We supply towbar wiring kits and need our own seven-pole flat trailer socket for the vehicle side.
It feeds a trailer's lamps and brakes, keeps spray out when nothing is plugged in, and tells the vehicle that a trailer is on so that its reversing sensors go quiet.

1. Volume is 50,000 a year. Works cost is to stay under 7 dollars each, tooling apart.
2. It takes the AS 4177.5 flat plug: seven 3.8 mm pins at 7 mm pitch, the middle one 1 mm low. The plug's shroud passes 10 mm over a nose of 50.4 x 9.4 mm, inside an opening of 54 x 17.2 mm. The plug has a rib across its top, whose outer face stands about 14 mm ahead of the opening. These figures are estimates until we have the standard's gauge.
3. Each pole carries 15 A at 12 V, with 5 milliohms or less from wire to pin.
4. Plugging in takes 50 N at most. The plug then stays in against a pull of 80 N.
5. The lid opens 90 degrees or more with at most 10 N at its edge, shuts itself from any position, and bears 25 N at the end of its travel.
6. Two signal wires are open with no trailer and joined with the plug in, at 12 V and 0.2 A. The vehicle offers no supply for this circuit.
7. One cable, 7 to 9 mm over the sheath, with cores of 0.5 to 2.5 mm2, must hold against 80 N. Fitters carry screwdrivers and a wire stripper, and must be able to rewire it.
8. The bracket is a flat plate with two M4 bolts 75 mm apart. It ends 18 mm behind them and 20 mm ahead. Room with the lid shut: 95 wide, 90 long, 38 high.
9. It works from -30 to 80 °C and meets IP44 with the lid shut.
10. The maker has moulding, press, machining and assembly shops, and regular suppliers of castings, extrusions, rubber, springs, fasteners, plating and circuit boards.

The designer's answer:

**What the socket has to survive**

Sizes are in mm. Seven poles at 15 A and 5 milliohms may give off 7 x 15² x 0.005 = 7.9 W, so metal paths must be short and thick. The mechanical cases are:

- 80 N on the plug, which ends in whatever latches it.
- 80 N on the cable, which must not reach the wire joints.
- 25 N at the edge of the open lid. At 27 mm from the hinge that is 670 N·mm on a small stop.
- Rain and spray, some of which will get in and must get out.

**Choices that set the layout**

| Question | Chosen | Weighed against it | Why it loses |
|---|---|---|---|
| Housing | Tray and cover, split on the cable's axis | Tube with a rear cap | Terminal screws stand across the cable, so a tube needs an opening for each |
| Wire joint | Screw onto the stripped wire | Crimp | The fitter has no crimping tool |
| Grip on the pin | Spring cage inside a turned barrel | Slotted brass socket | The turned brass would be its own spring; it relaxes when warm, so the grip fades and the resistance rises |
| Trailer signal | Magnet in the lid, reed behind a wall | Plunger switch; Hall sensor | A plunger needs a hole into the wet mouth; a Hall sensor needs a supply |
| Holding the plug | Hooks on the lid | Separate latch | Another moulding and spring, against the cost aim |

The cost aim makes the lid do three jobs: cover, latch and switch actuator. The price is that the signal follows the lid and not the plug.

**Getting 15 A into a 3.8 pin**

Each contact is turned brass: a 5 barrel with a 2.6 wire bore, then a 5.8 socket. Its thinnest ring that carries current, around the spring, is π/4 x (5.8² - 4.9²) = 7.6 mm2, or 2 A/mm2. Between neighbouring sockets there is still nearly 1 of nylon.

The cage has six beryllium copper fingers, 1.3 x 0.2, closing to 3.5. A 3.8 pin lifts each by 0.15. As a stiff-rooted cantilever 2.8 long, a finger presses with about 3EIδ/L³ = 2.3 N. Forty-two fingers at a friction of 0.4 then ask 39 N to slide.

Contacts press in from the front to a shoulder, which takes the push of the plug. The press fit takes the pull; behind it, the terminal screw would meet the block. Moulding the contacts in would mean loading seven inserts every shot.

**A lid that shuts, stops and hooks**

The lid turns on a 2.5 stainless pin above the mouth. A torsion spring sits in each of two hollow towers: 0.7 wire, 4.7 mean coil, 11 turns.

- Rate: Ed⁴/(64DN) = 13.4 N·mm/rad each.
- Shut, wound 55 degrees: 26 N·mm for the pair, about 1 N at the edge.
- Open, wound 155 degrees: 73 N·mm, about 2.7 N, with roughly 1,200 MPa in the wire including curvature.

At 100 degrees the towers' heels meet two ridges on the body, about 3 below the pin. The 25 N case puts 670 / 3 / 2 = 112 N on each.

On the plug the lid rests at about 85 degrees, and two hooks with a 15 degree undercut drop behind the rib. The pull then turns the lid further onto the plug. The catch is 30 wide and 3.1 thick at its root, so 80 N at 8 gives about 13 MPa.

**Reading the lid through a wall**

A 1.5 x 8 magnet on the lid's stalk stops 3.9 from a break-contact reed, centre to centre, with 1 of nylon between. It holds the reed open; lifting the lid lets it close. I estimate 28 ampere-turns with the lid shut and 5 with it on the plug. The reed works between 15 and 20.

**Cable, water and the bracket**

The clamp sits inside the tray, under the cover. Its arch seats 5.1 above two round ribs, which squeezes a 7 sheath by a quarter; on a 9 sheath it stands about 1.6 higher. Half an M20 x 2 spigot is on the tray and half on the cover. One nut binds them and drives a tapered seal onto the sheath.

The cover laps a step on the bulkhead, and three 0.9 slots drain the tray. The nut hangs 3.2 below the plate's face. It starts 22 behind the bolts at its tightest, 4 beyond the plate's end.

**Pieces, materials and processes**

| Piece | Material | Process | What it asks of the shape |
|---|---|---|---|
| Body | PA6 | Injection moulding with slides | Draft, walls near 2, coring under the block |
| Cover, clamp | PA6 | Two-plate moulds | No undercuts |
| Flap | PA6 with 30% glass | Injection moulding with slides | Towers cored from below |
| Gland nut | PA6 | Moulding, unscrewing core | Thread along the pull |
| Gland seal | EPDM | Compression moulding | Parts at its large face |
| Contact | Brass C360, nickel | Turned, cross-drilled, tapped | Lead-in chamfers |
| Switch terminal | Brass C360, nickel | Square bar, sawn and turned | Neck for the reed's lead |
| Contact spring | Beryllium copper, silver | Stamped and wrapped | Open seam |
| Flap springs | Stainless spring steel 301 | Coiled | Room on the pin when wound |
| Hinge pin | Stainless 304 | Cut and pointed from wire | Tapered ends |
| Terminal screw | Stainless 304 | Cold headed, rolled thread | Small head |
| Reed and magnet potting | Polyurethane | Poured | Pockets open on one side |

PA6 insulates, so the housing needs no liners around the poles. Bought in: the reed (a changeover type with its make lead cropped), the magnet and four 2.9 x 9.5 tapping screws.

**Order of assembly**

1. Press the contacts into the body, then a spring into each.
2. Solder the reed to both switch terminals in a jig, test it, press the group in and pot it.
3. Start the nine terminal screws.
4. Glue and pot the magnet in the flap; put the springs in its towers.
5. Set the open flap on the body, with a jig holding the spring legs back, and press the pin through.
6. Fit clamp, cover, seal and nut.

The fitter later takes off the nut, two screws and the cover, and every terminal screw is in reach.

**Check against the brief**

The model does not yet have the changes required below before release: the lid, not the plug, still works its reed, and by estimate the contact springs still ask too much force as the pins enter.

| Need | Verdict |
|---|---|
| 1. Cost | Not costed; to be added up before release. A lid that is also the latch and the plain reed circuit serve it; working the reed from the plug adds parts |
| 2. Plug | Built to the given sizes; to be tested with the standard's gauge before tooling |
| 3. 5 milliohms | To be tested, with 15 A in every pole at 80 °C, as the fingers carry 15 / (6 x 1.3 x 0.2) = 9.6 A/mm2. Brass and fingers add about 0.3; the touching faces decide the rest |
| 4. Plugging in, 50 N | Not met by estimate: 39 N of sliding friction, but chamfered pins lift each finger about 0.1 on its 20 degree flare at entry, and 42 x 1.5 x tan(20° + 22°) = 57 N; working the reed will add to it. Softer fingers or a flatter flare must be worked out before release, then tested |
| 4. Holding, 80 N | To be tested on real plug ribs |
| 5. Opening | Met: 100 degrees, 90 asked; force to 2.7 N, 10 N allowed |
| 5. Shutting itself | To be tested with dirt in the hinge; 26 N·mm remains at the shut end |
| 5. 25 N at the stop | To be tested at 80 °C. The pin bears on 1.2 of the flap each side: 112 / (1.2 x 2.5) = 37 MPa, high for damp plain PA6 and above its yield when hot. The flap therefore has 30% glass, which wears the mould faster but keeps a strength of about 60 MPa when hot and damp. The test must include the body's ridges, which the heels' edges press with 112 / (5.8 x 0.95) = 20 MPa, near the yield of hot, damp PA6; if they give, the body needs glass too |
| 6. Signal | Rating met at 12 V: 12 x 0.2 = 2.4 W, and the reed carries 0.25 A, 3 W. With the engine running, near 14.4 V, a resistive input would take 3.5 W; its current there must be asked of the buyer, and above 0.2 A a reed of higher rating is needed. Switching angle to be tested. Not met with the lid propped open: the wires join without a trailer, and the silenced sensors miss a person behind the vehicle. Before release the socket must be changed so that the standard plug, not the lid, works the reed; the part that the plug moves, its return and its magnet have to be worked out, and room made for them, as the seated plug stops 0.5 ahead of the reed's wall |
| 7. Cable | Sizes met: the nut's hole is 9.5, the clamp closes to 5.1, and 2.5 mm2 of strands, about 2.1 across, enter bores of 2.6 and 2.3, whose screws reach the floor for 0.5 mm2; 80 N to be tested |
| 8. Bracket and room | Met: slots 75 apart; 84.3 of 95 wide, 78.5 of 90 long, 33.5 of 38 high. A thick cable may leave the nut a few millimetres further out |
| 9. Temperature, IP44 | To be tested |
| 10. Shops | They and the regular suppliers cover all but the reed and the magnet, whose sources must be settled |

**Weak spots**

- Only about 1 N holds the lid shut, because the towers have no room for larger coils. It has no gasket; if spray gets past, it must have one, and wider towers for stronger springs.
- Terminal screws are not captive.
- The switch terminals' wall is 0.85, under two threads, so their screws need a lighter hand; the torque they bear must be worked out and given to the fitters.

design.py (build123d, millimetres) builds the pieces and their assembly, and ends with product, the parts list, where each made piece names the folder of its shop programs. Its other words: bodies: what moves as one, the first standing still; joins: how the copies of a body hold; joints: a tree, each at 0 in the pose drawn; after: joints that move first; holds_by: the pair that keeps a setting, or hand, or load; flexible: thin and springy; stops: copies that meet at the end of a range; springs: their two ends; order: each copy with the way it comes from, and how far; show: about six seconds of the product at work; stands: false if it is held, hung or bolted down; mounted: what a wall, door or bench holds; comes_out: pulls right out; part_of: the larger machine; in_place: wound, tied or threaded where it sits; yearly: how many are made in a year; spec: the ratings, loads, sizes and flows of such a product; turn: leaves its place by turning; tools: tool points with their payload.

FILE: design.py
"""Seven-pole flat trailer socket with sprung flap, cable gland and reed switch."""
from functools import cache
from math import cos, radians, sin, tan

from build123d import *


# Body, cover and flap share one origin: z = 0 is the seam and the cable's axis, y = 0 the back of the bulkhead.
DRAFT, WALL = 1, 2
TOP, FLOOR, UNDER, FOOT, BASE = 10, -5, -6.5, -9, -10.5
TRAY_L, HALF_W, WIDEST, FRONT_HALF, CORNER_R = 33.5, 32, 32.5, 30.8, 3
RIM, REBATE, ROOF, FOOT_Y, LAP, LAP_TOP = 1, 1.5, 1.5, -28, 1, 9.2
DRAIN_PITCH, DRAIN_L, DRAIN_W = 24, 4, 0.9
BOSS_X, BOSS_Y, BOSS_D, BOSS_TOP = 27, -12, 6.5, 6
PILOT_D, CLEAR_D, SEAT_D, SEAT_Z = 2.3, 3.4, 7, 7.6  # for 2.9 tapping screws
LABEL_W, LABEL_L, LABEL_Y = 35.5, 14.5, -17
BASE_HALF, LUG_X, LUG_R, LUG_ROOT, LUG_H, LUG_SLOT = 30, 37.5, 4, 5, 4.5, 4.3  # slots for M4 bolts, ISO 273 fine
CLAMP_X, CLAMP_Y, CLAMP_Z, CLAMP_L, CLAMP_W, CLAMP_H = 15, -28.2, -1.7, 37, 6, 3.7
ARCH_L, ARCH_H, BRIDGE_TOP, CLAMP_RIB_L, CLAMP_RIB_PITCH = 22.5, 2.5, 5.6, 20.6, 2
# The seated arch leaves 5.1 over the sill and its ribs: it squeezes a sheath of 7 by a quarter, and stands 1.6 higher on one of 9
SILL, GRIP_PITCH, FLOOR_RIB_X = -4.3, 3.2, 16.5

# Gland for cable of 7 to 9: ISO M20 x 2, half on the body and half on the cover, with its play taken off the spigot
THREAD_D, THREAD_P, THREAD_H, SPIGOT_D, SPIGOT_L, SPIGOT_BORE, SPIGOT_MOUTH = 20, 2, 1.3, 19.8, 16, 15, 15.4
NUT_R, NUT_TIP_R, NUT_L, NUT_HOLE, GRIPS = 14.5, 13.3, 22.5, 9.5, 8
SEAL_D, SEAL_TIP_D, SEAL_L, SEAL_BORE = 17, 13.8, 12.5, 7.5
NUT_THREAD_L, NUT_SEAT, SEAL_OUT = 15.5, 16.5, 3  # the tightened nut leaves this much seal outside the spigot

# Poles, with the earth set low: for the AS 4177.5 flat plug, whose pins (3.8) and shroud are estimates
PITCH, ROW_Z, EARTH_Z = 7, 1, 0
POLES = [(PITCH * i, ROW_Z if i else EARTH_Z) for i in range(-3, 4)]
FACE_Y, MOUTH_Y, MOUTH_HALF, MOUTH_W, MOUTH_TOP, MOUTH_H, LEAD_IN = 11.5, 1.6, 28.4, 54, 8.3, 17.2, 0.7
NOSE_W, NOSE_H, NOSE_Y, NOSE_Z, PLUG_Y = 50.4, 9.4, 14.5, 0.5, 4.5  # the shroud goes 10 over the nose, to moulded stops
BLOCK_W, BLOCK_Y, BLOCK_TOP, CRADLE_Y, CRADLE_TOP, RIB_TOP, CORING_TOP = 50, -8.3, 4.4, -14, -0.3, 5, -4
CONTACT_Y, BARREL_D, WIRE_D, SCREW_AT = -13, 5, 2.6, 2.3
CONTACT_L, BARREL_L, SOCKET_D, WIRE_L, PRESS = 27.2, 16.8, 5.8, 7, 0.1
ENTRY_D, PIN_DEEP, CAGE_D, CAGE_DEEP, CHAMBER_L = 4.7, 10, 4.9, 9.5, 4.2
CAGE_T, CAGE_FLATS, CAGE_R, BAND_L, FINGERS, FINGER_W = 0.2, 4.1, 0.65, 4, 6, 1.3
FINGER_ROOT, FINGER_L, FINGER_LEAN, FLARE_L, FLARE = 4.4, 2.4, 8, 0.45, 20  # the fingers close to 3.5
CAGE_AT = CONTACT_L - CAGE_DEEP + (CHAMBER_L - BAND_L) / 2
SCREW_D, SCREW_P, SCREW_L, HEAD_D, HEAD_H, SLOT_W, SLOT_H = 2.5, 0.45, 4.2, 3.6, 1.2, 0.7, 0.6
TIP_D, TIP_L, TIP_GAP, SPOT = 1.9, 0.7, 0.5, 0.05  # the dog point screws down onto a flat spotted in the bore's floor

# Switch: the shut flap's magnet holds a break-contact reed open, so the socket is normally open
SWITCH_X, SWITCH_Y, SWITCH_W, SWITCH_BORE = 21.6, -5.7, 4, 2.3
SWITCH_Z = BLOCK_TOP + SWITCH_W / 2
SWITCH_L, SWITCH_DEEP, NECK_D, NECK_L = 9.5, 4.4, 2.8, 1
REED_D, REED_L, LEAD_D, REED_Y, REED_Z, GROOVE_Y, GROOVE_H = 2.3, 14, 0.5, 1.7, 6.9, 3, 3
CRANK_X, CRANK_H = 16, SWITCH_Z + (NECK_D + LEAD_D) / 2 - REED_Z
MAGNET_D, MAGNET_L, MAGNET_Y, STALK_Y, STALK_W, STALK_H, NOTCH_Y = 1.5, 8, 5.6, 4.4, 10, 3.1, 8.4
CATCH_Y, CATCH_W, CATCH_Z, HOOK_L, HOOK_W, HOOK = 2, 30, -6.4, 3, 9.5, 15
HOOD_Y, HOOD_W, HOOD_H, TAB_Y, TAB_W = 16.6, 53, 15, 20, 24
TOP_SLOT_L, TOP_SLOT_Y = 15.5, 2.6

# Hinge and flap
PIN_D, PIN_L, PIN_EDGE, PIN_Y, PIN_Z, OPEN = 2.5, 62, 0.5, 6, 14, 100
KNUCKLE_X, KNUCKLE_W, KNUCKLE_L, KNUCKLE_TOP = 13.8, 8.6, 6, 16.2
FLAP_HALF, CHEEK, TOWER_X, TOWER_LEAN, FLAP_BACK, HEEL_Z, PLATE_TOP = 30.5, 1.8, 18.3, 3.3, 2.2, 12.4, 10
SHOULDER, PEAK, BELLY, WAIST, LIP_Y = (FLAP_BACK, 16.5), (10.7, 20.4), (15.1, 2), (13.6, -5.5), 17
RECESS_D, CHEEK_SLOT_Y = 4.2, 10.8
COIL_WIRE, COIL_R, COIL_TURNS, COIL_P, COIL_X = 0.7, 2.35, 11, 0.71, 20.25
BODY_LEG, BODY_LEAN, FLAP_LEG, FLAP_LEAN, PRELOAD = 5, 15, 3.3, 5, 55  # fitted 55 degrees tighter than free
POCKET_R, POCKET_X, POCKET_END = 2.8, 19.7, 28.5
EYE_R, STOP_X, STOP_TOP, DISH_Z = 3.6, 22.4, 11.8, 9.6
COIL_WRAP = 360 * COIL_TURNS - BODY_LEAN - FLAP_LEAN
STOP_Y = PIN_Y + (FLAP_BACK - PIN_Y) * cos(radians(OPEN)) + (PIN_Z - HEEL_Z) * sin(radians(OPEN))
# where the tips of a spring's legs bear: ahead of the pin, and above it
BODY_TIP = Vector(COIL_R + COIL_WIRE / 2, -BODY_LEG).rotate(Axis.Z, BODY_LEAN)
FLAP_TIP = Vector(COIL_R + COIL_WIRE / 2, FLAP_LEG).rotate(Axis.Z, -FLAP_LEAN)
HOOK_X, HOOK_Y, HOOK_Z = (CATCH_W - HOOK_W) / 2, CATCH_Y + HOOK_L, CATCH_Z + HOOK_L * tan(radians(HOOK))

SLOPE, POINT = tan(radians(DRAFT)), 0.3  # a drill's point is 0.3 diameters long
COVER_BACK = Plane((0, -0.1, 0), z_dir=(0, -1, SLOPE / 2))
UP, BEHIND = (Align.CENTER, Align.CENTER, Align.MIN), (Align.CENTER, Align.MAX)


def level(z, y=0):
    return Plane((0, y, z))


def front(y, z=0):
    """The plane across the socket at y; it is drawn in x and z, and looks toward the cable."""
    return Plane((0, y, z), x_dir=(1, 0, 0), z_dir=(0, -1, 0))


def pair(x, y=0):
    return Locations((-x, y), (x, y))


def walled(inset, z, edge=0):
    """The bowed outline of tray and cover, set in by inset and drafted from the seam to z, where its edge is rounded."""
    with BuildPart(mode=Mode.PRIVATE) as block:
        for height, i in ((0, inset), (z, inset + abs(z) * SLOPE)):
            with BuildSketch(level(height)) as outline:
                with BuildLine():
                    side = ThreePointArc((HALF_W - i, 0), (WIDEST - i, BOSS_Y), (FRONT_HALF - i, i - TRAY_L))
                    Line(side @ 0, (0, 0))
                    Line(side @ 1, (0, i - TRAY_L))
                    mirror(about=Plane.YZ)
                make_face()
                fillet([v for v in outline.vertices().group_by(Axis.Y)[0] if abs(v.X) > 1], CORNER_R - i)
        loft(ruled=True)
        if edge:
            fillet([e for e in block.edges().group_by(Axis.Z)[-1 if z > 0 else 0] if e.center().Y < -1], edge)
    return block.part


def half_spigot(side):
    """Half of the spigot with its right-hand thread: side 1 above the seam, -1 below."""
    r, major, root = SPIGOT_D / 2, THREAD_D / 2, THREAD_D / 2 - THREAD_H
    with BuildPart(mode=Mode.PRIVATE) as groove:
        with BuildSketch(Plane.XZ):
            Polygon((root, -0.2), (major, -0.95), (major, 0.95), (root, 0.2), align=None)
        sweep(path=Edge.make_helix(THREAD_P, 0.6 * THREAD_P, r), is_frenet=True)
    with BuildPart(mode=Mode.PRIVATE) as spigot:
        with BuildSketch(Plane.YZ):
            Polygon((SPIGOT_BORE / 2, 0.2 - WALL), (r - 0.6, 0.2 - WALL), (r - 0.6, 0), (r, 0.6), (r, SPIGOT_L - 1.4),
                    (r - 1.4, SPIGOT_L), (SPIGOT_MOUTH / 2, SPIGOT_L), (SPIGOT_BORE / 2, SPIGOT_L - 1.6), align=None)
        revolve(axis=Axis.Z, revolution_arc=180)
        with Locations(*[(0, 0, THREAD_P * (turn + (1 + side) / 4) + 0.8) for turn in range(SPIGOT_L // THREAD_P)]):
            add(groove.part, rotation=(0, 0, 72), mode=Mode.SUBTRACT)
    return Plane((0, -TRAY_L, 0), x_dir=(0, 0, -side), z_dir=(0, -1, 0)) * spigot.part


def lap(play=0):
    """The step on the bulkhead that the cover's roof and sides lie over."""
    with BuildPart(mode=Mode.PRIVATE) as step:
        with BuildSketch(level(LAP_TOP)):
            Rectangle(2 * (HALF_W - RIM + play), 2 * (LAP + play))
        extrude(amount=-LAP_TOP - REBATE, taper=-DRAFT)
    return step.part


def reed_groove():
    """In the back of the bulkhead, from one switch terminal to the other."""
    with BuildPart(mode=Mode.PRIVATE) as groove:
        for length, height in ((2 * SWITCH_X - SWITCH_W + 1, GROOVE_H - 1), (REED_L + 3, GROOVE_H)):
            with BuildSketch(front(GROOVE_Y, REED_Z + GROOVE_H / 2)):
                Rectangle(length, height, align=BEHIND)
            extrude(amount=GROOVE_Y + LAP + 0.2, taper=-DRAFT / 2)
    return groove.part


@cache
def make_body():
    with BuildPart() as body:
        # tray, with a hollow foot along its cable end and a rebate for the cover
        add(walled(0, FOOT))
        with BuildSketch(Plane.YZ):
            Polygon((FOOT_Y, FOOT), (0, FOOT), (0, UNDER), (FOOT_Y + 2, UNDER), (FOOT_Y + 0.7, UNDER - 0.7), align=None)
        extrude(amount=WIDEST + 1, both=True, mode=Mode.SUBTRACT)
        with BuildSketch(level(FOOT, WALL - TRAY_L)):
            Rectangle(2 * (FRONT_HALF - WALL), CLAMP_W, align=(Align.CENTER, Align.MIN))
        extrude(amount=UNDER - FOOT, mode=Mode.SUBTRACT)
        with Locations(level(FOOT, CLAMP_Y - 0.5)), pair(CLAMP_X):
            Cylinder(BOSS_D / 2, UNDER - FOOT, align=UP)
        add([walled(WALL, FLOOR, 0.6), walled(RIM, -REBATE)], mode=Mode.SUBTRACT)
        # bulkhead, base and mounting lugs, for a bracket that ends short of the gland nut
        for z in (UNDER, 0, TOP):
            with BuildSketch(level(z, WALL)):
                Rectangle(2 * (HALF_W - abs(z) * SLOPE), WALL - max(z, 0) * SLOPE / 2, align=BEHIND)
        loft(ruled=True)
        add(lap())
        for z, inset in ((UNDER, 0), (BASE, 0.1)):
            with BuildSketch(level(z, WALL)):
                Rectangle(2 * (BASE_HALF - inset), WALL - CRADLE_Y - inset, align=BEHIND)
        loft()
        with BuildSketch(level(BASE + LUG_H, BOSS_Y)):
            with BuildLine():
                near, far = (Line((BASE_HALF - 0.3, s * (LUG_ROOT - 0.2)), (LUG_X + 1, s * LUG_R)) for s in (-1, 1))
                TangentArc(far @ 1, near @ 1, tangent=far % 1)
                Line(near @ 0, far @ 0)
            make_face()
            mirror(about=Plane.YZ)
        extrude(amount=LUG_H, dir=(0, 0, -1), taper=DRAFT)
        with BuildSketch(level(BASE + LUG_H, BOSS_Y)), pair(LUG_X):
            SlotOverall(LUG_SLOT + 1, LUG_SLOT)
        extrude(amount=-LUG_H, taper=-DRAFT, mode=Mode.SUBTRACT)
        # contact block: a step, the terminals' cradle, the block and the ribs between the poles
        for width, length, top in ((2 * HALF_W - WALL, 0.4 - CRADLE_Y, -REBATE), (2 * BOSS_X, -CRADLE_Y, CRADLE_TOP)):
            with BuildSketch(level(top)):
                Rectangle(width, length, align=BEHIND)
            extrude(amount=FLOOR - top, taper=-DRAFT)
        with Locations(front(BLOCK_Y)), Locations(*POLES):
            Cylinder(BARREL_D / 2 + 0.1, 1 + BLOCK_Y - CRADLE_Y, align=UP, mode=Mode.SUBTRACT)
        with BuildSketch(level(BLOCK_TOP, 1)):
            Rectangle(BLOCK_W, 1 - BLOCK_Y, align=BEHIND)
        extrude(amount=CORING_TOP - BLOCK_TOP, taper=-DRAFT)
        with BuildSketch(level(RIB_TOP, 1)), GridLocations(PITCH, 0, len(POLES) - 1, 1):
            Rectangle(1, -CONTACT_Y, align=BEHIND)
        extrude(amount=-REBATE - RIB_TOP, taper=-DRAFT)
        # bosses for cover and clamp, floor ribs, and the ribs on which the clamp presses the sheath
        with Locations(level(FLOOR)), pair(BOSS_X, BOSS_Y):
            Cone(BOSS_D / 2 + 0.1, BOSS_D / 2, BOSS_TOP - FLOOR, align=UP)
        with BuildSketch(level(CLAMP_Z, CLAMP_Y + 3.5)) as pads:
            with pair(CLAMP_X):
                Rectangle(7, 7.6, align=BEHIND)
            fillet(pads.vertices().group_by(Axis.Y)[-1], 3)
        extrude(amount=FLOOR - CLAMP_Z, taper=-DRAFT)
        with Locations(level(FLOOR, (CLAMP_Y + CRADLE_Y) / 2 + 1)), pair(FLOOR_RIB_X):
            Box(1.2, CRADLE_Y - CLAMP_Y, 0.8, align=UP)
        with Locations(level(FLOOR, CLAMP_Y)), GridLocations(0, GRIP_PITCH, 1, 2):
            Cylinder(SILL - FLOOR, 2 * CLAMP_X - 4, rotation=(0, 90, 0))
        # drains, which open inside the hollow foot
        with BuildSketch(level(FLOOR, CLAMP_Y)), GridLocations(DRAIN_PITCH, 0, 3, 1):
            SlotOverall(DRAIN_L, DRAIN_W)
        extrude(amount=UNDER - FLOOR, taper=-10, mode=Mode.SUBTRACT)
        # mouth and nose, each with a lead-in
        with BuildSketch(front(WALL, BASE)):
            Rectangle(2 * MOUTH_HALF, TOP - BASE, align=(Align.CENTER, Align.MIN))
            Rectangle(2 * (BASE_HALF - 0.1), WALL, align=(Align.CENTER, Align.MIN))
        extrude(amount=WALL - FACE_Y, taper=DRAFT / 2)
        for y, grow in ((MOUTH_Y, -0.1), (FACE_Y - 1, 0), (FACE_Y, LEAD_IN)):
            with BuildSketch(front(y, MOUTH_TOP - MOUTH_H / 2)):
                RectangleRounded(MOUTH_W + 2 * grow, MOUTH_H + 2 * grow, 1.5 + grow)
        loft(ruled=True, mode=Mode.SUBTRACT)
        for y, inset in ((MOUTH_Y, 0), (NOSE_Y - 1, 0.11), (NOSE_Y, 0.1 + LEAD_IN)):
            with BuildSketch(front(y, NOSE_Z)):
                RectangleRounded(NOSE_W - 2 * inset, NOSE_H - 2 * inset, 2 - inset)
        loft(ruled=True)
        # wall before the reed; ahead of it the plug's four stops: the switch terminals' bosses and two ribs
        with BuildSketch(front(GROOVE_Y + 1, SWITCH_Z)):
            Rectangle(2 * SWITCH_X, SWITCH_W + 1)
        extrude(amount=GROOVE_Y + 1 - MOUTH_Y)
        for width, z, height in ((SWITCH_W + WALL, SWITCH_Z, SWITCH_W + 1), (WALL, UNDER, 6)):
            with BuildSketch(front(PLUG_Y, z)), pair(SWITCH_X):
                Rectangle(width, height)
            extrude(amount=PLUG_Y - MOUTH_Y, taper=-DRAFT)
        # the way for the flap's magnet under the mouth's roof
        with BuildSketch(Plane.YZ):
            Polygon((GROOVE_Y + 1, REED_Z), (FACE_Y, REED_Z), (FACE_Y, TOP), (NOTCH_Y, TOP), (NOTCH_Y, TOP - 0.7),
                    (GROOVE_Y + 1, MOUTH_TOP + 0.2), align=None)
        extrude(amount=STALK_W / 2 + 0.25, both=True, mode=Mode.SUBTRACT)
        # hinge knuckles, and the slot between them
        with BuildSketch(level(KNUCKLE_TOP)), pair(KNUCKLE_X, PIN_Y):
            Rectangle(KNUCKLE_W - 0.2, KNUCKLE_L - 0.2)
        extrude(amount=TOP - 0.5 - KNUCKLE_TOP, taper=-DRAFT)
        fillet(body.edges().group_by(Axis.Z)[-1].filter_by(Axis.X), 1.5)
        with Locations((0, TOP_SLOT_Y, TOP)):
            Box(TOP_SLOT_L, 1.8, 2, mode=Mode.SUBTRACT)
        # under each tower a dish for the heel, the ridge that stops it, and a post whose notch holds the spring's leg from both sides
        for x0, x1, y0, y1, mode in ((TOWER_X, MOUTH_HALF, FLAP_BACK + 1, PIN_Y + BODY_TIP.X, Mode.SUBTRACT),
                                     (STOP_X, MOUTH_HALF - 0.2, STOP_Y, FACE_Y - 0.2, Mode.ADD),
                                     (TOWER_X + 0.3, STOP_X - 1.1, PIN_Y + BODY_TIP.X - 0.6, FACE_Y - 0.2, Mode.ADD),
                                     (TOWER_X + 1, COIL_X + 0.4, STOP_Y, PIN_Y + BODY_TIP.X, Mode.SUBTRACT)):
            with Locations(level(DISH_Z, (y0 + y1) / 2)), pair((x0 + x1) / 2):
                Box(x1 - x0, y1 - y0, STOP_TOP - DISH_Z, align=UP, mode=mode)
        # coring under the contact block and the lugs' roots
        for half, y, length, top in ((BASE_HALF - WALL, -0.1, -BOSS_Y, CORING_TOP), (HALF_W - 0.5, BOSS_Y + LUG_ROOT / 2, LUG_ROOT / 2, BASE + WALL)):
            with BuildSketch(level(top, y)):
                Rectangle(2 * half, length, align=BEHIND)
            extrude(amount=BASE - top, taper=-DRAFT, mode=Mode.SUBTRACT)
        # seats for contacts, switch terminals, reed and hinge pin; pilot holes
        with Locations(front(NOSE_Y)), Locations(*POLES):
            Cylinder((BARREL_D - PRESS) / 2, NOSE_Y - BLOCK_Y + 0.3, align=UP, mode=Mode.SUBTRACT)
            Cone(SOCKET_D / 2 + 0.12, SOCKET_D / 2 + 0.02, NOSE_Y - CONTACT_Y - BARREL_L, align=UP, mode=Mode.SUBTRACT)
        with Locations(front(SWITCH_Y + SWITCH_L)), pair(SWITCH_X, SWITCH_Z):
            Box(SWITCH_W - PRESS, SWITCH_W - PRESS, SWITCH_L, align=UP, mode=Mode.SUBTRACT)
        add(reed_groove(), mode=Mode.SUBTRACT)
        with Locations(Plane.YZ), Locations((PIN_Y, PIN_Z)):
            Cylinder((PIN_D - PRESS) / 2, PIN_L, mode=Mode.SUBTRACT)
        with Locations(level(BOSS_TOP)), pair(BOSS_X, BOSS_Y):
            CounterBoreHole(PILOT_D / 2, CLEAR_D / 2, 0.7, depth=8.6)
        with Locations(level(CLAMP_Z)), pair(CLAMP_X, CLAMP_Y):
            Hole(PILOT_D / 2, depth=6.3)
        # cable entry, over a sill
        with BuildSketch(front(WALL + 0.7 - TRAY_L)):
            Circle(SPIGOT_BORE / 2)
            split(bisect_by=Plane.XZ.offset(-SILL), keep=Keep.BOTTOM)
        extrude(amount=WALL + 1, mode=Mode.SUBTRACT)
        add(half_spigot(-1))
    return body.part


@cache
def make_cover():
    with BuildPart() as cover:
        add(walled(0, TOP, 0.8))
        add(walled(RIM + 0.15, 0.2 - REBATE))  # lip in the tray's rebate
        add([walled(WALL, TOP - ROOF, 0.6), walled(WALL, -REBATE), lap(0.1)], mode=Mode.SUBTRACT)
        with Locations((0, -TRAY_L, -REBATE)):
            Box(THREAD_D, 3 * WALL, REBATE, align=UP, mode=Mode.SUBTRACT)
        add(half_spigot(1))
        with Locations(front(WALL + 1 - TRAY_L)):
            Cylinder(SPIGOT_BORE / 2, WALL + 2, align=UP, mode=Mode.SUBTRACT)
        with Locations(level(BOSS_TOP)), pair(BOSS_X, BOSS_Y):
            Cone(SEAT_D / 2, SEAT_D / 2 + 1.5, TOP - ROOF - BOSS_TOP, align=UP)
        with Locations(level(TOP)), pair(BOSS_X, BOSS_Y):
            CounterBoreHole(CLEAR_D / 2, SEAT_D / 2, TOP - SEAT_Z, depth=TOP - BOSS_TOP)
        with Locations((0, LABEL_Y, TOP)):
            Box(LABEL_W, LABEL_L, 0.6, mode=Mode.SUBTRACT)
        split(bisect_by=COVER_BACK)
    return cover.part


def flap_side():
    """The flap seen from its side: tower, bowed front and finger lip."""
    lip_top, lip_foot = (LIP_Y, UNDER - 0.3), (LIP_Y, BASE + 0.4)
    with BuildSketch(Plane.YZ, mode=Mode.PRIVATE) as side:
        with BuildLine():
            ThreePointArc(PEAK, BELLY, WAIST)
            Polyline(WAIST, lip_top, lip_foot, (FACE_Y, BASE + 0.3), (FACE_Y, UNDER - 0.7), (FLAP_BACK, UNDER), SHOULDER, PEAK)
        make_face()
        for corner, radius in ((PEAK, 2), (SHOULDER, 2), (WAIST, 1), (lip_top, 1.2), (lip_foot, 1.2)):
            fillet(side.vertices().sort_by_distance(corner)[0], radius)
    return side.sketch


def tower_gap():
    with BuildPart(mode=Mode.PRIVATE) as gap:
        with BuildSketch(front(0, PLATE_TOP)):
            Rectangle(2 * TOWER_X + 0.2, PIN_Z, align=(Align.CENTER, Align.MIN))
        extrude(amount=-LIP_Y, taper=DRAFT / 2)
    return gap.part


def spring_pocket():
    """The right tower's: open from below and cored toward the front; it holds the wound spring in line with the pin."""
    middle, top = (POCKET_X + POCKET_END) / 2, FLAP_TIP.Y + 0.25
    with BuildPart(mode=Mode.PRIVATE) as pocket:
        with BuildSketch(Plane.YZ), Locations((PIN_Y, PIN_Z)):
            Polygon((-POCKET_R - 0.05, -3), (FLAP_TIP.X + 0.1, -3), (FLAP_TIP.X, top), (-1.1, POCKET_R), (-POCKET_R, 1.1), align=None)
        extrude(amount=FLAP_HALF, dir=(1, 0, 0))
        with BuildSketch(level(PIN_Z + top)), Locations((middle, PIN_Y)):
            Rectangle(POCKET_END - POCKET_X, 4 * POCKET_R)
        extrude(amount=-top - 3, taper=-DRAFT, mode=Mode.INTERSECT)
        for x, width, ahead in ((POCKET_X + 0.1, 2, 0.6), (POCKET_X + 1.7, 4, 2)):
            with BuildSketch(level(PIN_Z + 2.6, PIN_Y + FLAP_TIP.X + ahead)), Locations((x, 0)):
                Rectangle(width, ahead + 1, align=(Align.MIN, Align.MAX))
            extrude(amount=-5.6, taper=-DRAFT)
    return pocket.part


def tower_holes():
    """The right tower's pin holes and slot. The pin clears the cheek and bears in the inner wall, next to the knuckle."""
    with BuildPart(mode=Mode.PRIVATE) as holes:
        for x, d in ((TOWER_X, PIN_D + 0.2), (POCKET_END - 0.2, PIN_D + 0.4), (FLAP_HALF - 1.3, RECESS_D)):
            with Locations(Plane.YZ.offset(x)), Locations((PIN_Y, PIN_Z)):
                Cylinder(d / 2, FLAP_HALF + 4 - x, align=UP)
        with BuildSketch(Plane((FLAP_HALF, CHEEK_SLOT_Y, PIN_Z), x_dir=(1, 0, 0), z_dir=(0, -1, -0.15))):
            Polygon((-1, -3.2), (3.5, -3.2), (3.5, 3.2), (-2.3, 3.2), (-1.2, -0.5), align=None)
        extrude(amount=0.6, both=True)
    return holes.part


def magnet_pocket():
    with BuildPart(mode=Mode.PRIVATE) as pocket:
        with Locations(front(MAGNET_Y + MAGNET_D / 2, REED_Z)):
            Box(MAGNET_L + 0.1, MAGNET_D + 0.1, MAGNET_Y + MAGNET_D / 2 - STALK_Y, align=UP)
    return pocket.part


@cache
def make_flap():
    with BuildPart() as flap:
        extrude(flap_side(), amount=FLAP_HALF + 1, both=True)
        with BuildSketch(front(WALL)):
            with BuildLine():
                Polyline((0, BASE - 1), (FLAP_HALF, BASE - 1), (FLAP_HALF, PLATE_TOP))
                lean = TangentArc((FLAP_HALF, PLATE_TOP), (FLAP_HALF - TOWER_LEAN, PEAK[1] + 1), tangent=(0, 1))
                Line(lean @ 1, (0, PEAK[1] + 1))
                mirror(about=Plane.YZ)
            make_face()
        extrude(amount=WALL - LIP_Y - 1, taper=DRAFT, mode=Mode.INTERSECT)
        fillet([e for e in flap.edges() if abs(e.center().X) > TOWER_X and e.center().Z > PLATE_TOP + 1], 0.6)
        # hood over the nose, and a tab for the finger
        with BuildSketch(front(HOOD_Y, -0.3)):
            RectangleRounded(HOOD_W, HOOD_H, 2)
        extrude(amount=HOOD_Y - WAIST[0], taper=-30)
        with BuildSketch(front(LIP_Y - WALL, BASE + 1.5)):
            RectangleRounded(TAB_W, WALL, 0.8)
        extrude(amount=LIP_Y - WALL - TAB_Y, taper=DRAFT)
        with BuildSketch(front(NOSE_Y + 0.3, NOSE_Z + NOSE_H / 2 + 0.1)):
            RectangleRounded(NOSE_W + 0.8, NOSE_H + 1.8, 1.5, align=BEHIND)
        extrude(amount=NOSE_Y - FACE_Y + 1, taper=-DRAFT / 2, mode=Mode.SUBTRACT)
        # hollow behind the front: a land covers the mouth's top, the lower wall shuts on the body
        with BuildPart(mode=Mode.SUBTRACT):
            with BuildSketch(Plane.YZ):
                with BuildLine():
                    land = FACE_Y + 0.1
                    bow = ThreePointArc((land + 1.3, MOUTH_TOP + 0.4), (BELLY[0] - WALL, BELLY[1]), (land, WAIST[1]))
                    Polyline(bow @ 1, (land, UNDER - 0.8), (LIP_Y - WALL, UNDER - 1.2), (LIP_Y - WALL, BASE + 1.8), (0, BASE + 1.6),
                             (0, HEEL_Z + 0.4), (FLAP_BACK + 1.1, HEEL_Z - 0.2), (land, HEEL_Z - 0.3), (land, MOUTH_TOP + 0.5), bow @ 0)
                make_face()
            extrude(amount=FLAP_HALF, both=True)
            with BuildSketch(front(0)):
                Trapezoid(2 * (FLAP_HALF - CHEEK) + 0.7, 2 * LIP_Y, 90 - DRAFT / 2)
            extrude(amount=-LIP_Y, taper=DRAFT / 2, mode=Mode.INTERSECT)
        # eyes that close the towers' inner walls under the pin
        with BuildSketch(*(Plane.YZ.offset(side * (TOWER_X + POCKET_X) / 2) for side in (-1, 1))), Locations((PIN_Y, PIN_Z)):
            Circle(EYE_R)
            Rectangle(2 * (PIN_Y - FLAP_BACK), EYE_R, align=BEHIND, mode=Mode.INTERSECT)
        extrude(amount=(POCKET_X - TOWER_X) / 2 - 0.1, both=True)
        add(tower_gap(), mode=Mode.SUBTRACT)
        for tool in (spring_pocket(), tower_holes()):
            add([tool, tool.mirror(Plane.YZ)], mode=Mode.SUBTRACT)
        # catch: it reaches past the cheeks, rides up the plug's rib on its slope and hooks behind it
        with BuildSketch(Plane.YZ):
            Polygon((CATCH_Y, CATCH_Z), (CATCH_Y, CATCH_Z - 0.6), (HOOK_Y - 0.5, BASE + 1.9), (land, BASE + 1.8), (land, BASE + 1),
                    (LIP_Y - WALL, BASE + 1), (LIP_Y - WALL, HOOK_Z + 0.1), (FACE_Y - 0.3, HOOK_Z), (HOOK_Y, CATCH_Z), align=None)
        extrude(amount=CATCH_W / 2, both=True)
        with BuildSketch(Plane.YZ.offset(-HOOK_X), Plane.YZ.offset(HOOK_X)):
            Polygon((CATCH_Y, CATCH_Z), (HOOK_Y, CATCH_Z), (CATCH_Y, HOOK_Z), align=None)
        extrude(amount=HOOK_W / 2, both=True)
        # stalk that carries the magnet up to the reed, with a step that shuts the notch in the mouth's roof
        for top, end in ((REED_Z + STALK_H / 2, STALK_Y), (PLATE_TOP, NOTCH_Y + 0.2)):
            with BuildSketch(front(NOSE_Y - 0.5, top)):
                Rectangle(STALK_W, top - REED_Z + STALK_H / 2, align=BEHIND)
            extrude(amount=NOSE_Y - 0.5 - end, taper=DRAFT / 2)
        add(magnet_pocket(), mode=Mode.SUBTRACT)
    return flap.part


def make_clamp():
    with BuildPart() as clamp:
        with BuildSketch():
            RectangleRounded(CLAMP_L, CLAMP_W, 1.5)
        extrude(amount=CLAMP_H, taper=DRAFT)
        fillet(clamp.edges().group_by(Axis.Z)[-1], 0.25)
        with BuildSketch(Plane.XZ) as arch:
            Trapezoid(ARCH_L, ARCH_H, 50, align=(Align.CENTER, Align.MIN))
            fillet(arch.vertices().group_by(Axis.Y)[-1], 3)
        extrude(amount=CLAMP_W, both=True, mode=Mode.SUBTRACT)
        for z, length, width in ((CLAMP_H, ARCH_L, CLAMP_W - 0.7), (BRIDGE_TOP, CLAMP_RIB_L + 0.2, CLAMP_W - 0.8)):
            with BuildSketch(level(z)):
                Rectangle(length, width)
        loft()
        with BuildSketch(level(BRIDGE_TOP)), GridLocations(0, CLAMP_RIB_PITCH, 1, 3):
            Rectangle(CLAMP_RIB_L, 1.1)
        extrude(amount=1.3, taper=6)
        fillet(clamp.edges().group_by(Axis.Z)[-1].filter_by(Axis.Y), 1.2)
        with Locations(level(CLAMP_H)), pair(CLAMP_X):
            Hole(CLEAR_D / 2)
    return clamp.part


def make_gland_nut():
    r, hole, end = THREAD_D / 2, NUT_HOLE / 2, NUT_L - WALL
    with BuildPart() as nut:
        for z, corner, hollow in ((0, NUT_R, 0.6), (NUT_L, NUT_TIP_R, 0.1)):
            with BuildSketch(level(z)) as grip:
                with BuildLine():
                    for i in range(GRIPS):
                        SagittaArc(*(Vector(corner, 0).rotate(Axis.Z, 360 * k / GRIPS) for k in (i, i + 1)), hollow)
                make_face()
                fillet(grip.vertices(), 4.5)
        loft(ruled=True)
        fillet(nut.edges().group_by(Axis.Z)[-1], 1.2)
        # thread, and the collar that drives the seal into the spigot
        with BuildSketch(Plane.XZ) as bore:
            Polygon((0, 0), (r + 0.4, 0), (r, 0.4), (r, NUT_THREAD_L), (r - 0.5, NUT_THREAD_L + 0.5), (r - 0.6, end),
                    (hole + 2, end), (hole + 1.8, NUT_SEAT), (hole + 0.1, NUT_SEAT), (hole, NUT_L - 0.4),
                    (hole + 0.4, NUT_L), (0, NUT_L), align=None)
            fillet(bore.vertices().group_by(Axis.Y)[-3], 0.8)
        revolve(axis=Axis.Z, mode=Mode.SUBTRACT)
    return nut.part


def make_gland_seal():
    with BuildPart() as seal:
        Cone(SEAL_D / 2, SEAL_TIP_D / 2, SEAL_L, align=UP)
        fillet(seal.edges().group_by(Axis.Z)[-1], 0.8)
        Cone(SEAL_BORE / 2 + 0.1, SEAL_BORE / 2, SEAL_L, align=UP, mode=Mode.SUBTRACT)
    return seal.part


def screw_hole(bore):
    """A terminal's cross hole from -y; its flat bottom just cuts the floor of the wire's bore."""
    r, core, floor = SCREW_D / 2, (SCREW_D - SCREW_P) / 2, bore / 2 + SPOT
    with BuildPart(mode=Mode.PRIVATE) as hole:
        with BuildSketch():
            Polygon((0, -BARREL_D), (r, -BARREL_D), (r, floor - TIP_L), (core, floor - TIP_L), (core, floor), (0, floor), align=None)
        revolve(axis=Axis.Y)
    return Pos(0, 0, SCREW_AT) * hole.part


def make_contact():
    """Wire end at z = 0, screw hole toward -y; a chamber deep in the socket takes the spring's band."""
    wire, barrel, socket, entry = (d / 2 for d in (WIRE_D, BARREL_D, SOCKET_D, ENTRY_D))
    floor = CONTACT_L - PIN_DEEP
    with BuildPart() as contact:
        with BuildSketch(Plane.XZ):
            Polygon((0, WIRE_L + POINT * WIRE_D), (wire, WIRE_L), (wire, 0), (barrel - 0.3, 0), (barrel, 0.3),
                    (barrel, BARREL_L), (socket, BARREL_L), (socket, CONTACT_L), (entry + 0.3, CONTACT_L),
                    (entry, CONTACT_L - 0.3), (entry, floor), (0, floor - POINT * ENTRY_D), align=None)
        revolve(axis=Axis.Z)
        with Locations(level(CONTACT_L - CAGE_DEEP)):
            Cylinder(CAGE_D / 2, CHAMBER_L, align=UP, mode=Mode.SUBTRACT)
        add(screw_hole(WIRE_D), mode=Mode.SUBTRACT)
    return contact.part


def make_contact_spring():
    """An open six-sided band that springs out into the contact's chamber, with a finger on each side to grip the pin."""
    with BuildPart() as finger:
        with BuildLine(Plane.XZ) as path:
            root = PolarLine(((CAGE_FLATS + CAGE_T) / 2, BAND_L), FINGER_ROOT - BAND_L, 90)
            arm = PolarLine(root @ 1, FINGER_L, 90 + FINGER_LEAN)
            PolarLine(arm @ 1, FLARE_L, 90 - FLARE)
            fillet(path.vertices().sort_by(Axis.Y)[1:3], CAGE_R + CAGE_T / 2)
        with BuildSketch(level(BAND_L)), Locations(((CAGE_FLATS + CAGE_T) / 2, 0)):
            Rectangle(CAGE_T, FINGER_W)
        sweep()
    with BuildPart() as cage:
        with BuildSketch() as band:
            RegularPolygon(CAGE_FLATS / 2 + CAGE_T, FINGERS, major_radius=False)
            fillet(band.vertices(), CAGE_R + CAGE_T)
            offset(amount=-CAGE_T, mode=Mode.SUBTRACT)
            with Locations((FINGER_W + CAGE_FLATS, 0)):  # the seam
                RegularPolygon(CAGE_FLATS, 3, rotation=180, mode=Mode.SUBTRACT)
        extrude(amount=BAND_L)
        with PolarLocations(0, FINGERS, 180 / FINGERS):
            add(finger.part)
    return cage.part


def make_switch_terminal():
    """Wire end at z = 0, screw hole toward -y. Half of it sits in the bulkhead, with a neck for the reed's lead and the resin."""
    with BuildPart() as terminal:
        Box(SWITCH_W, SWITCH_W, SWITCH_L, align=UP)
        with BuildSketch(Plane.XZ):
            Polygon((0, 0), (SWITCH_BORE / 2, 0), (SWITCH_BORE / 2, SWITCH_DEEP), (0, SWITCH_DEEP + POINT * SWITCH_BORE), align=None)
            with Locations((NECK_D / 2, REED_Y - SWITCH_Y)):
                Rectangle(SWITCH_W, NECK_L, align=(Align.MIN, Align.CENTER))
            with Locations((SWITCH_W / 2, SWITCH_L)):  # lead-in
                Polygon((-0.4, 0), (1, -0.7), (1, 0), align=None)
        revolve(axis=Axis.Z, mode=Mode.SUBTRACT)
        add(screw_hole(SWITCH_BORE), mode=Mode.SUBTRACT)
    return terminal.part


def make_terminal_screw():
    with BuildPart() as screw:
        Cylinder(HEAD_D / 2, HEAD_H, align=UP)
        fillet(screw.edges().group_by(Axis.Z)[-1], 0.4)
        with Locations(level(TIP_L - SCREW_L)):
            Cylinder(SCREW_D / 2, SCREW_L - TIP_L, align=UP)
        with Locations(level(-SCREW_L)):
            Cylinder(TIP_D / 2, TIP_L, align=UP)
        with Locations(level(HEAD_H)):
            Box(2 * HEAD_D, SLOT_W, 2 * SLOT_H, mode=Mode.SUBTRACT)
    return screw.part


def make_hinge_pin():
    with BuildPart() as pin:
        Cylinder(PIN_D / 2, PIN_L)
        chamfer(pin.edges().filter_by(GeomType.CIRCLE), PIN_EDGE)
    return pin.part


def make_flap_spring(hand):
    """Torsion spring about z, from its body leg to its flap leg; hand 1 or -1."""
    with BuildPart() as spring:
        with BuildLine():
            coil = Helix(COIL_P, COIL_P * COIL_WRAP / 360, COIL_R, lefthand=hand < 0)
            first = Line(coil @ 0 - (coil % 0) * BODY_LEG, coil @ 0)
            Line(coil @ 1, coil @ 1 + (coil % 1) * FLAP_LEG)
        with BuildSketch(Plane(first @ 0, z_dir=first % 0)):
            Circle(COIL_WIRE / 2)
        sweep()
    return spring.part


def make_reed_switch():
    """Its leads are cranked to lie in the terminals' necks, which also keeps strain off the glass."""
    with BuildPart() as reed:
        with BuildLine():
            FilletPolyline((0, 0, 0), (CRANK_X, 0, 0), (CRANK_X + 1, 0, CRANK_H), (SWITCH_X + 1, 0, CRANK_H), radius=1)
        with BuildSketch(Plane.YZ):
            Circle(LEAD_D / 2)
        sweep()
        mirror(about=Plane.YZ)
        Cylinder(REED_D / 2, REED_L, rotation=(0, 90, 0))
        fillet(reed.edges().filter_by(GeomType.CIRCLE).sort_by(SortBy.LENGTH)[-2:], 0.8)
    return reed.part


def make_magnet():
    with BuildPart() as magnet:
        Cylinder(MAGNET_D / 2, MAGNET_L, rotation=(0, 90, 0))
    return magnet.part


REED_AT, MAGNET_AT = Pos(0, REED_Y, REED_Z), Pos(0, MAGNET_Y, REED_Z)


def make_potting():
    """Fills the reed's groove between the switch terminals."""
    with BuildPart() as potting:
        with Locations(front(GROOVE_Y, REED_Z)):
            Box(2 * SWITCH_X - SWITCH_W, GROOVE_H + 1, GROOVE_Y + LAP, align=UP)
        add(reed_groove(), mode=Mode.INTERSECT)
        add(REED_AT * make_reed_switch(), mode=Mode.SUBTRACT)
    return potting.part


def make_magnet_potting():
    """Seals the magnet in its pocket."""
    with BuildPart() as potting:
        add(magnet_pocket())
        split(bisect_by=front(MAGNET_Y))
        add(MAGNET_AT * make_magnet(), mode=Mode.SUBTRACT)
    return potting.part


def make_tapping_screw():
    """Pan head with a cross recess, 2.9 x 9.5."""
    with BuildPart() as screw:
        with BuildSketch(Plane.XZ):
            Polygon((0, -9.5), (0.3, -9.5), (1.45, -7.2), (1.45, 0), (2.75, 0), (2.75, 2.4), (0, 2.4), align=None)
        revolve(axis=Axis.Z)
        fillet(screw.edges().group_by(Axis.Z)[-1], 1.1)
        with BuildSketch(level(2.4)), PolarLocations(0, 2, 0, 180):
            Rectangle(3, 0.7)
        extrude(amount=-1.4, mode=Mode.SUBTRACT)
    return screw.part


AXIS_Z = 13.7  # the gland nut's grips are the lowest point
SEAL_Y = -TRAY_L - SPIGOT_L - SEAL_OUT
SCREW_UP, SCREW_OUT = (SCREW_L + TIP_GAP - SPOT - bore / 2 for bore in (WIRE_D, SWITCH_BORE))  # from the wire's axis to the head
SCREWS_AT = [*(((x, CONTACT_Y + SCREW_AT, z + SCREW_UP), (0, 0, 1)) for x, z in POLES),
             *(((s * (SWITCH_X + SCREW_OUT), SWITCH_Y + SCREW_AT, SWITCH_Z), (s, 0, 0)) for s in (-1, 1))]

if __name__ == "__main__":
    contact, cage, terminal = make_contact(), make_contact_spring(), make_switch_terminal()
    screw, tapping = make_terminal_screw(), make_tapping_screw()
    home, ahead = Location((0, 0, AXIS_Z)), Rot(-90, 0, 0)
    assembly = Compound(children=[
        home * make_body(),  # Body-1
        home * make_cover(),  # Cover-1
        home * make_flap(),  # Flap-1
        home * Location((0, PIN_Y, PIN_Z), (0, 90, 0)) * make_hinge_pin(),  # Hinge pin-1
        home * Location((COIL_X, PIN_Y, PIN_Z), (0, 90, 90 + BODY_LEAN)) * make_flap_spring(1),  # Right flap spring-1
        home * Location((-COIL_X, PIN_Y, PIN_Z), (0, -90, 90 - BODY_LEAN)) * make_flap_spring(-1),  # Left flap spring-1
        *[home * Pos(x, CONTACT_Y, z) * ahead * contact for x, z in POLES],  # Contact
        *[home * Pos(x, CONTACT_Y + CAGE_AT, z) * ahead * cage for x, z in POLES],  # Contact spring
        *[home * Location((s * SWITCH_X, SWITCH_Y, SWITCH_Z), (-90, 0, s * 90)) * terminal for s in (-1, 1)],  # Switch terminal
        *[home * Plane(at, x_dir=(0, 1, 0), z_dir=out).location * screw for at, out in SCREWS_AT],  # Terminal screw
        home * REED_AT * make_reed_switch(),  # Reed switch-1
        home * make_potting(),  # Potting-1
        home * MAGNET_AT * make_magnet(),  # Magnet-1
        home * make_magnet_potting(),  # Magnet potting-1
        home * Pos(0, CLAMP_Y, CLAMP_Z) * make_clamp(),  # Cable clamp-1
        *[home * Pos(x, CLAMP_Y, CLAMP_Z + CLAMP_H) * tapping for x in (-CLAMP_X, CLAMP_X)],  # Tapping screw
        *[home * Pos(x, BOSS_Y, SEAT_Z) * tapping for x in (-BOSS_X, BOSS_X)],  # Tapping screw
        home * Pos(0, SEAL_Y, 0) * ahead * make_gland_seal(),  # Gland seal-1
        home * Location((0, SEAL_Y + NUT_SEAT, 0), (90, 0, 0)) * make_gland_nut(),  # Gland nut-1
    ])

NYLON = {"material": "PA6", "finish": "#1c1c1e plastic"}
RESIN = {"material": "cast polyurethane", "finish": "#1c1c1e plastic"}
STAINLESS = {"material": "stainless steel 304", "finish": "stainless steel"}
SPRING_WIRE = {"material": "stainless spring steel 301", "finish": "stainless steel", "flexible": True}
TERMINAL = {"material": "brass C360", "finish": "nickel", "threads": [
    {"male": False, "d": SCREW_D, "pitch": SCREW_P, "from": [0, -SWITCH_W / 2, SCREW_AT], "to": [0, 0, SCREW_AT]}]}
NUT_THREAD = [{"male": False, "d": THREAD_D, "pitch": THREAD_P, "from": [0, 0, 0], "to": [0, 0, NUT_THREAD_L]}]
CONTACTS, CAGES, POLE_SCREWS = ([f"{name}-{i + 1}" for i in range(len(POLES))] for name in ("Contact", "Contact spring", "Terminal screw"))
SWITCH_TERMINALS = ["Switch terminal-1", "Switch terminal-2"]
SPRINGS = {"Right flap spring-1": 1, "Left flap spring-1": -1}
HINGE, TAPPING_P, LIFT = [0, PIN_Y, AXIS_Z + PIN_Z], 1.3, 45
UNDONE = {"nut": 360 * 12, "left screw": 360 * 40, "right screw": 360 * 40}
SLACK = {f"terminal {i + 1}": 360 * 3.5 for i in range(len(SCREWS_AT))}  # opens the bores for the wires

product = {
    "name": "Seven-pole flat trailer socket with cable gland and reed switch",
    "yearly": 50000,
    "pieces": {
        "Body": {"folder": "body", **NYLON},
        "Cover": {"folder": "cover", **NYLON},
        "Flap": {"folder": "flap", **NYLON, "material": "PA6 GF30"},  # the pin's holes bear 37 MPa at the stop
        "Cable clamp": {"folder": "clamp", **NYLON},
        "Gland nut": {"folder": "gland_nut", **NYLON, "threads": NUT_THREAD},
        "Gland seal": {"folder": "gland_seal", "material": "rubber EPDM", "finish": "black rubber"},
        "Hinge pin": {"folder": "hinge_pin", **STAINLESS},
        "Right flap spring": {"folder": "right_spring", **SPRING_WIRE},
        "Left flap spring": {"folder": "left_spring", **SPRING_WIRE},
        "Contact": {"folder": "contact", **TERMINAL},
        "Contact spring": {"folder": "contact_spring", "material": "beryllium copper", "finish": "silver", "flexible": True},
        "Switch terminal": {"folder": "switch_terminal", **TERMINAL},
        "Terminal screw": {"folder": "terminal_screw", **STAINLESS, "threads": [
            {"male": True, "d": SCREW_D, "pitch": SCREW_P, "from": [0, 0, 0], "to": [0, 0, -SCREW_L]}]},
        "Potting": {"folder": "potting", **RESIN},
        "Magnet potting": {"folder": "magnet_potting", **RESIN},
        # sold as a changeover reed, whose make lead is cropped
        "Reed switch": {"bought": "reed switch 14 x 2.3, break contact, 15 to 20 AT, 30 V 0.25 A 3 W", "material": "glass", "finish": "clear", "grams": 0.2},
        "Magnet": {"bought": "NdFeB rod magnet N42H 1.5 x 8, magnetised lengthwise", "material": "magnet NdFeB", "finish": "nickel", "grams": 0.1},
        "Tapping screw": {"bought": "TAPPING 2.9x9.5", "finish": "stainless steel"},
    },
    "bodies": {"socket": ["Body-1"], "flap": ["Flap-1", "Magnet-1", "Magnet potting-1"], "nut": ["Gland nut-1"], "cover": ["Cover-1"],
               "left screw": ["Tapping screw-3"], "right screw": ["Tapping screw-4"],
               **{name: [f"Terminal screw-{i + 1}"] for i, name in enumerate(SLACK)}},
    "joins": [*[[copy, "Body-1", "press"] for copy in ["Hinge pin-1", *CONTACTS, *SWITCH_TERMINALS]],
              *[[cage, contact, "press"] for cage, contact in zip(CAGES, CONTACTS)],
              *[["Reed switch-1", terminal, "solder"] for terminal in SWITCH_TERMINALS],
              ["Magnet-1", "Flap-1", "glue"], ["Magnet potting-1", "Flap-1", "glue"], ["Potting-1", "Body-1", "glue"]],
    "joints": [
        {"name": "flap", "type": "hinge", "on": "socket", "moves": "flap", "at": HINGE, "axis": [1, 0, 0], "range": [0, OPEN]},
        {"name": "nut", "type": "screw", "on": "socket", "moves": "nut", "at": [0, SEAL_Y, AXIS_Z], "axis": [0, -1, 0],
         "pitch": THREAD_P, "range": [-360, UNDONE["nut"]], "comes_out": True},  # a thin cable takes one turn more
        *[{"name": name, "type": "screw", "on": "socket", "moves": name, "at": [x, BOSS_Y, AXIS_Z], "axis": [0, 0, 1],
           "pitch": TAPPING_P, "range": [0, UNDONE[name]], "comes_out": True} for name, x in (("left screw", -BOSS_X), ("right screw", BOSS_X))],
        {"name": "cover", "type": "slide", "on": "socket", "moves": "cover", "at": [0, BOSS_Y, AXIS_Z], "axis": [0, 0, 1],
         "range": [0, LIFT], "comes_out": True, "holds_by": "hand", "after": UNDONE},
        *[{"name": name, "type": "screw", "on": "socket", "moves": name, "at": [x, y, AXIS_Z + z], "axis": list(out), "pitch": SCREW_P,
           "range": [-360 * TIP_GAP / SCREW_P, 360 * 9], "comes_out": True, "after": {**UNDONE, "cover": LIFT}} for name, ((x, y, z), out) in zip(SLACK, SCREWS_AT)],
    ],
    "stops": [{"joint": "flap", "at": at, "between": ["Flap-1", "Body-1"]} for at in (0, OPEN)],
    "springs": [{"copy": copy, "from": ["socket", [side * COIL_X, PIN_Y + BODY_TIP.X - COIL_WIRE / 2, AXIS_Z + PIN_Z + BODY_TIP.Y]],
                 "to": ["flap", [side * (COIL_X + COIL_TURNS * COIL_P), PIN_Y + FLAP_TIP.X - COIL_WIRE / 2, AXIS_Z + PIN_Z + FLAP_TIP.Y]]}
                for copy, side in SPRINGS.items()],
    "order": [
        {"put": ["Body-1"]},
        {"put": CONTACTS, "from": [0, 1, 0], "travel": 30},
        {"put": CAGES, "from": [0, 1, 0], "travel": 15},
        # the switch is soldered and tested in a jig, which then presses both terminals in at once
        {"group": "switch", "steps": [{"put": ["Reed switch-1"]}, {"put": SWITCH_TERMINALS, "from": [0, 0, -1], "travel": 10}]},
        {"put": ["@switch"], "path": [[0, -SWITCH_Y - SWITCH_L - LAP - 0.3, 0], [0, 0, 15]]},
        {"put": ["Potting-1"], "in_place": "poured"},
        {"put": POLE_SCREWS, "from": [0, 0, 1], "travel": 15},
        {"put": ["Terminal screw-8"], "from": [-1, 0, 0], "travel": 15},
        {"put": ["Terminal screw-9"], "from": [1, 0, 0], "travel": 15},
        {"group": "flap", "steps": [{"put": ["Flap-1"]}, {"put": ["Magnet-1"], "from": [0, -1, 0], "travel": 15},
                                    {"put": ["Magnet potting-1"], "in_place": "poured"},
                                    {"put": list(SPRINGS), "path": [[0, 0, -10], [0, -15, 0]]}]},
        # a jig holds the springs' legs wound back, so that they drop into the posts' notches
        {"put": ["@flap"], "turn": {"at": HINGE, "axis": [1, 0, 0], "angle": 75}, "from": [0, 0, 1], "travel": 35},
        {"put": ["Hinge pin-1"], "from": [1, 0, 0], "travel": 70},
        {"put": ["Cable clamp-1"], "from": [0, 0, 1], "travel": 20},
        {"put": ["Tapping screw-1", "Tapping screw-2"], "from": [0, 0, 1], "travel": 25},
        {"put": ["Cover-1"], "from": [0, 0, 1], "travel": 25},
        {"put": ["Tapping screw-3", "Tapping screw-4"], "from": [0, 0, 1], "travel": 25},
        {"put": ["Gland seal-1"], "from": [0, -1, 0], "travel": 15},
        {"put": ["Gland nut-1"], "from": [0, -1, 0], "travel": 25},
    ],
    "show": [{"move": {"flap": OPEN}, "seconds": 1.3}, {"move": {"flap": 0}, "seconds": 0.5}, {"move": UNDONE, "seconds": 1.5},
             {"move": {"cover": LIFT}, "seconds": 1}, {"move": {**SLACK, "flap": OPEN}, "seconds": 1.4}, {"move": {"flap": 0}, "seconds": 0.5}],
    "stands": False,
    "mounted": ["Body-1"],
    "part_of": "towbar wiring of a vehicle",
    "spec": {"volts": 12, "amps": 15, "ka": 1, "watts_lost": 3.2, "grams": 80,
             "ip": "IP44",  # by lapped seams and a drained tray
             "mates": [["Body-1", "AS 4177.5 flat seven-pole socket"], ["Body-1", f"holes {2 * LUG_X:g}"]],
             "swap": {"pull": [0, 0, 1], "grip": "Cover-1", "release": "nut", "live": False, "tools": True},  # and both screws
             "loads": [{"on": "Cable clamp-1", "newtons": 100, "way": [0, -1, 0]},
                       *[{"on": "Contact-4", "newtons": 15, "way": [0, way, 0]} for way in (-1, 1)],
                       {"on": "Switch terminal-2", "newtons": 30, "way": [-1, 0, 0]},
                       # the plug's pull square to the hooks' faces, given on the shut flap
                       {"on": "Flap-1", "newtons": 100, "way": [0, -sin(radians(HOOK)), -cos(radians(HOOK))],
                        "at": [0, (CATCH_Y + HOOK_Y) / 2, AXIS_Z + CATCH_Z]},
                       {"joint": "flap", "newtons": 30}]},
}
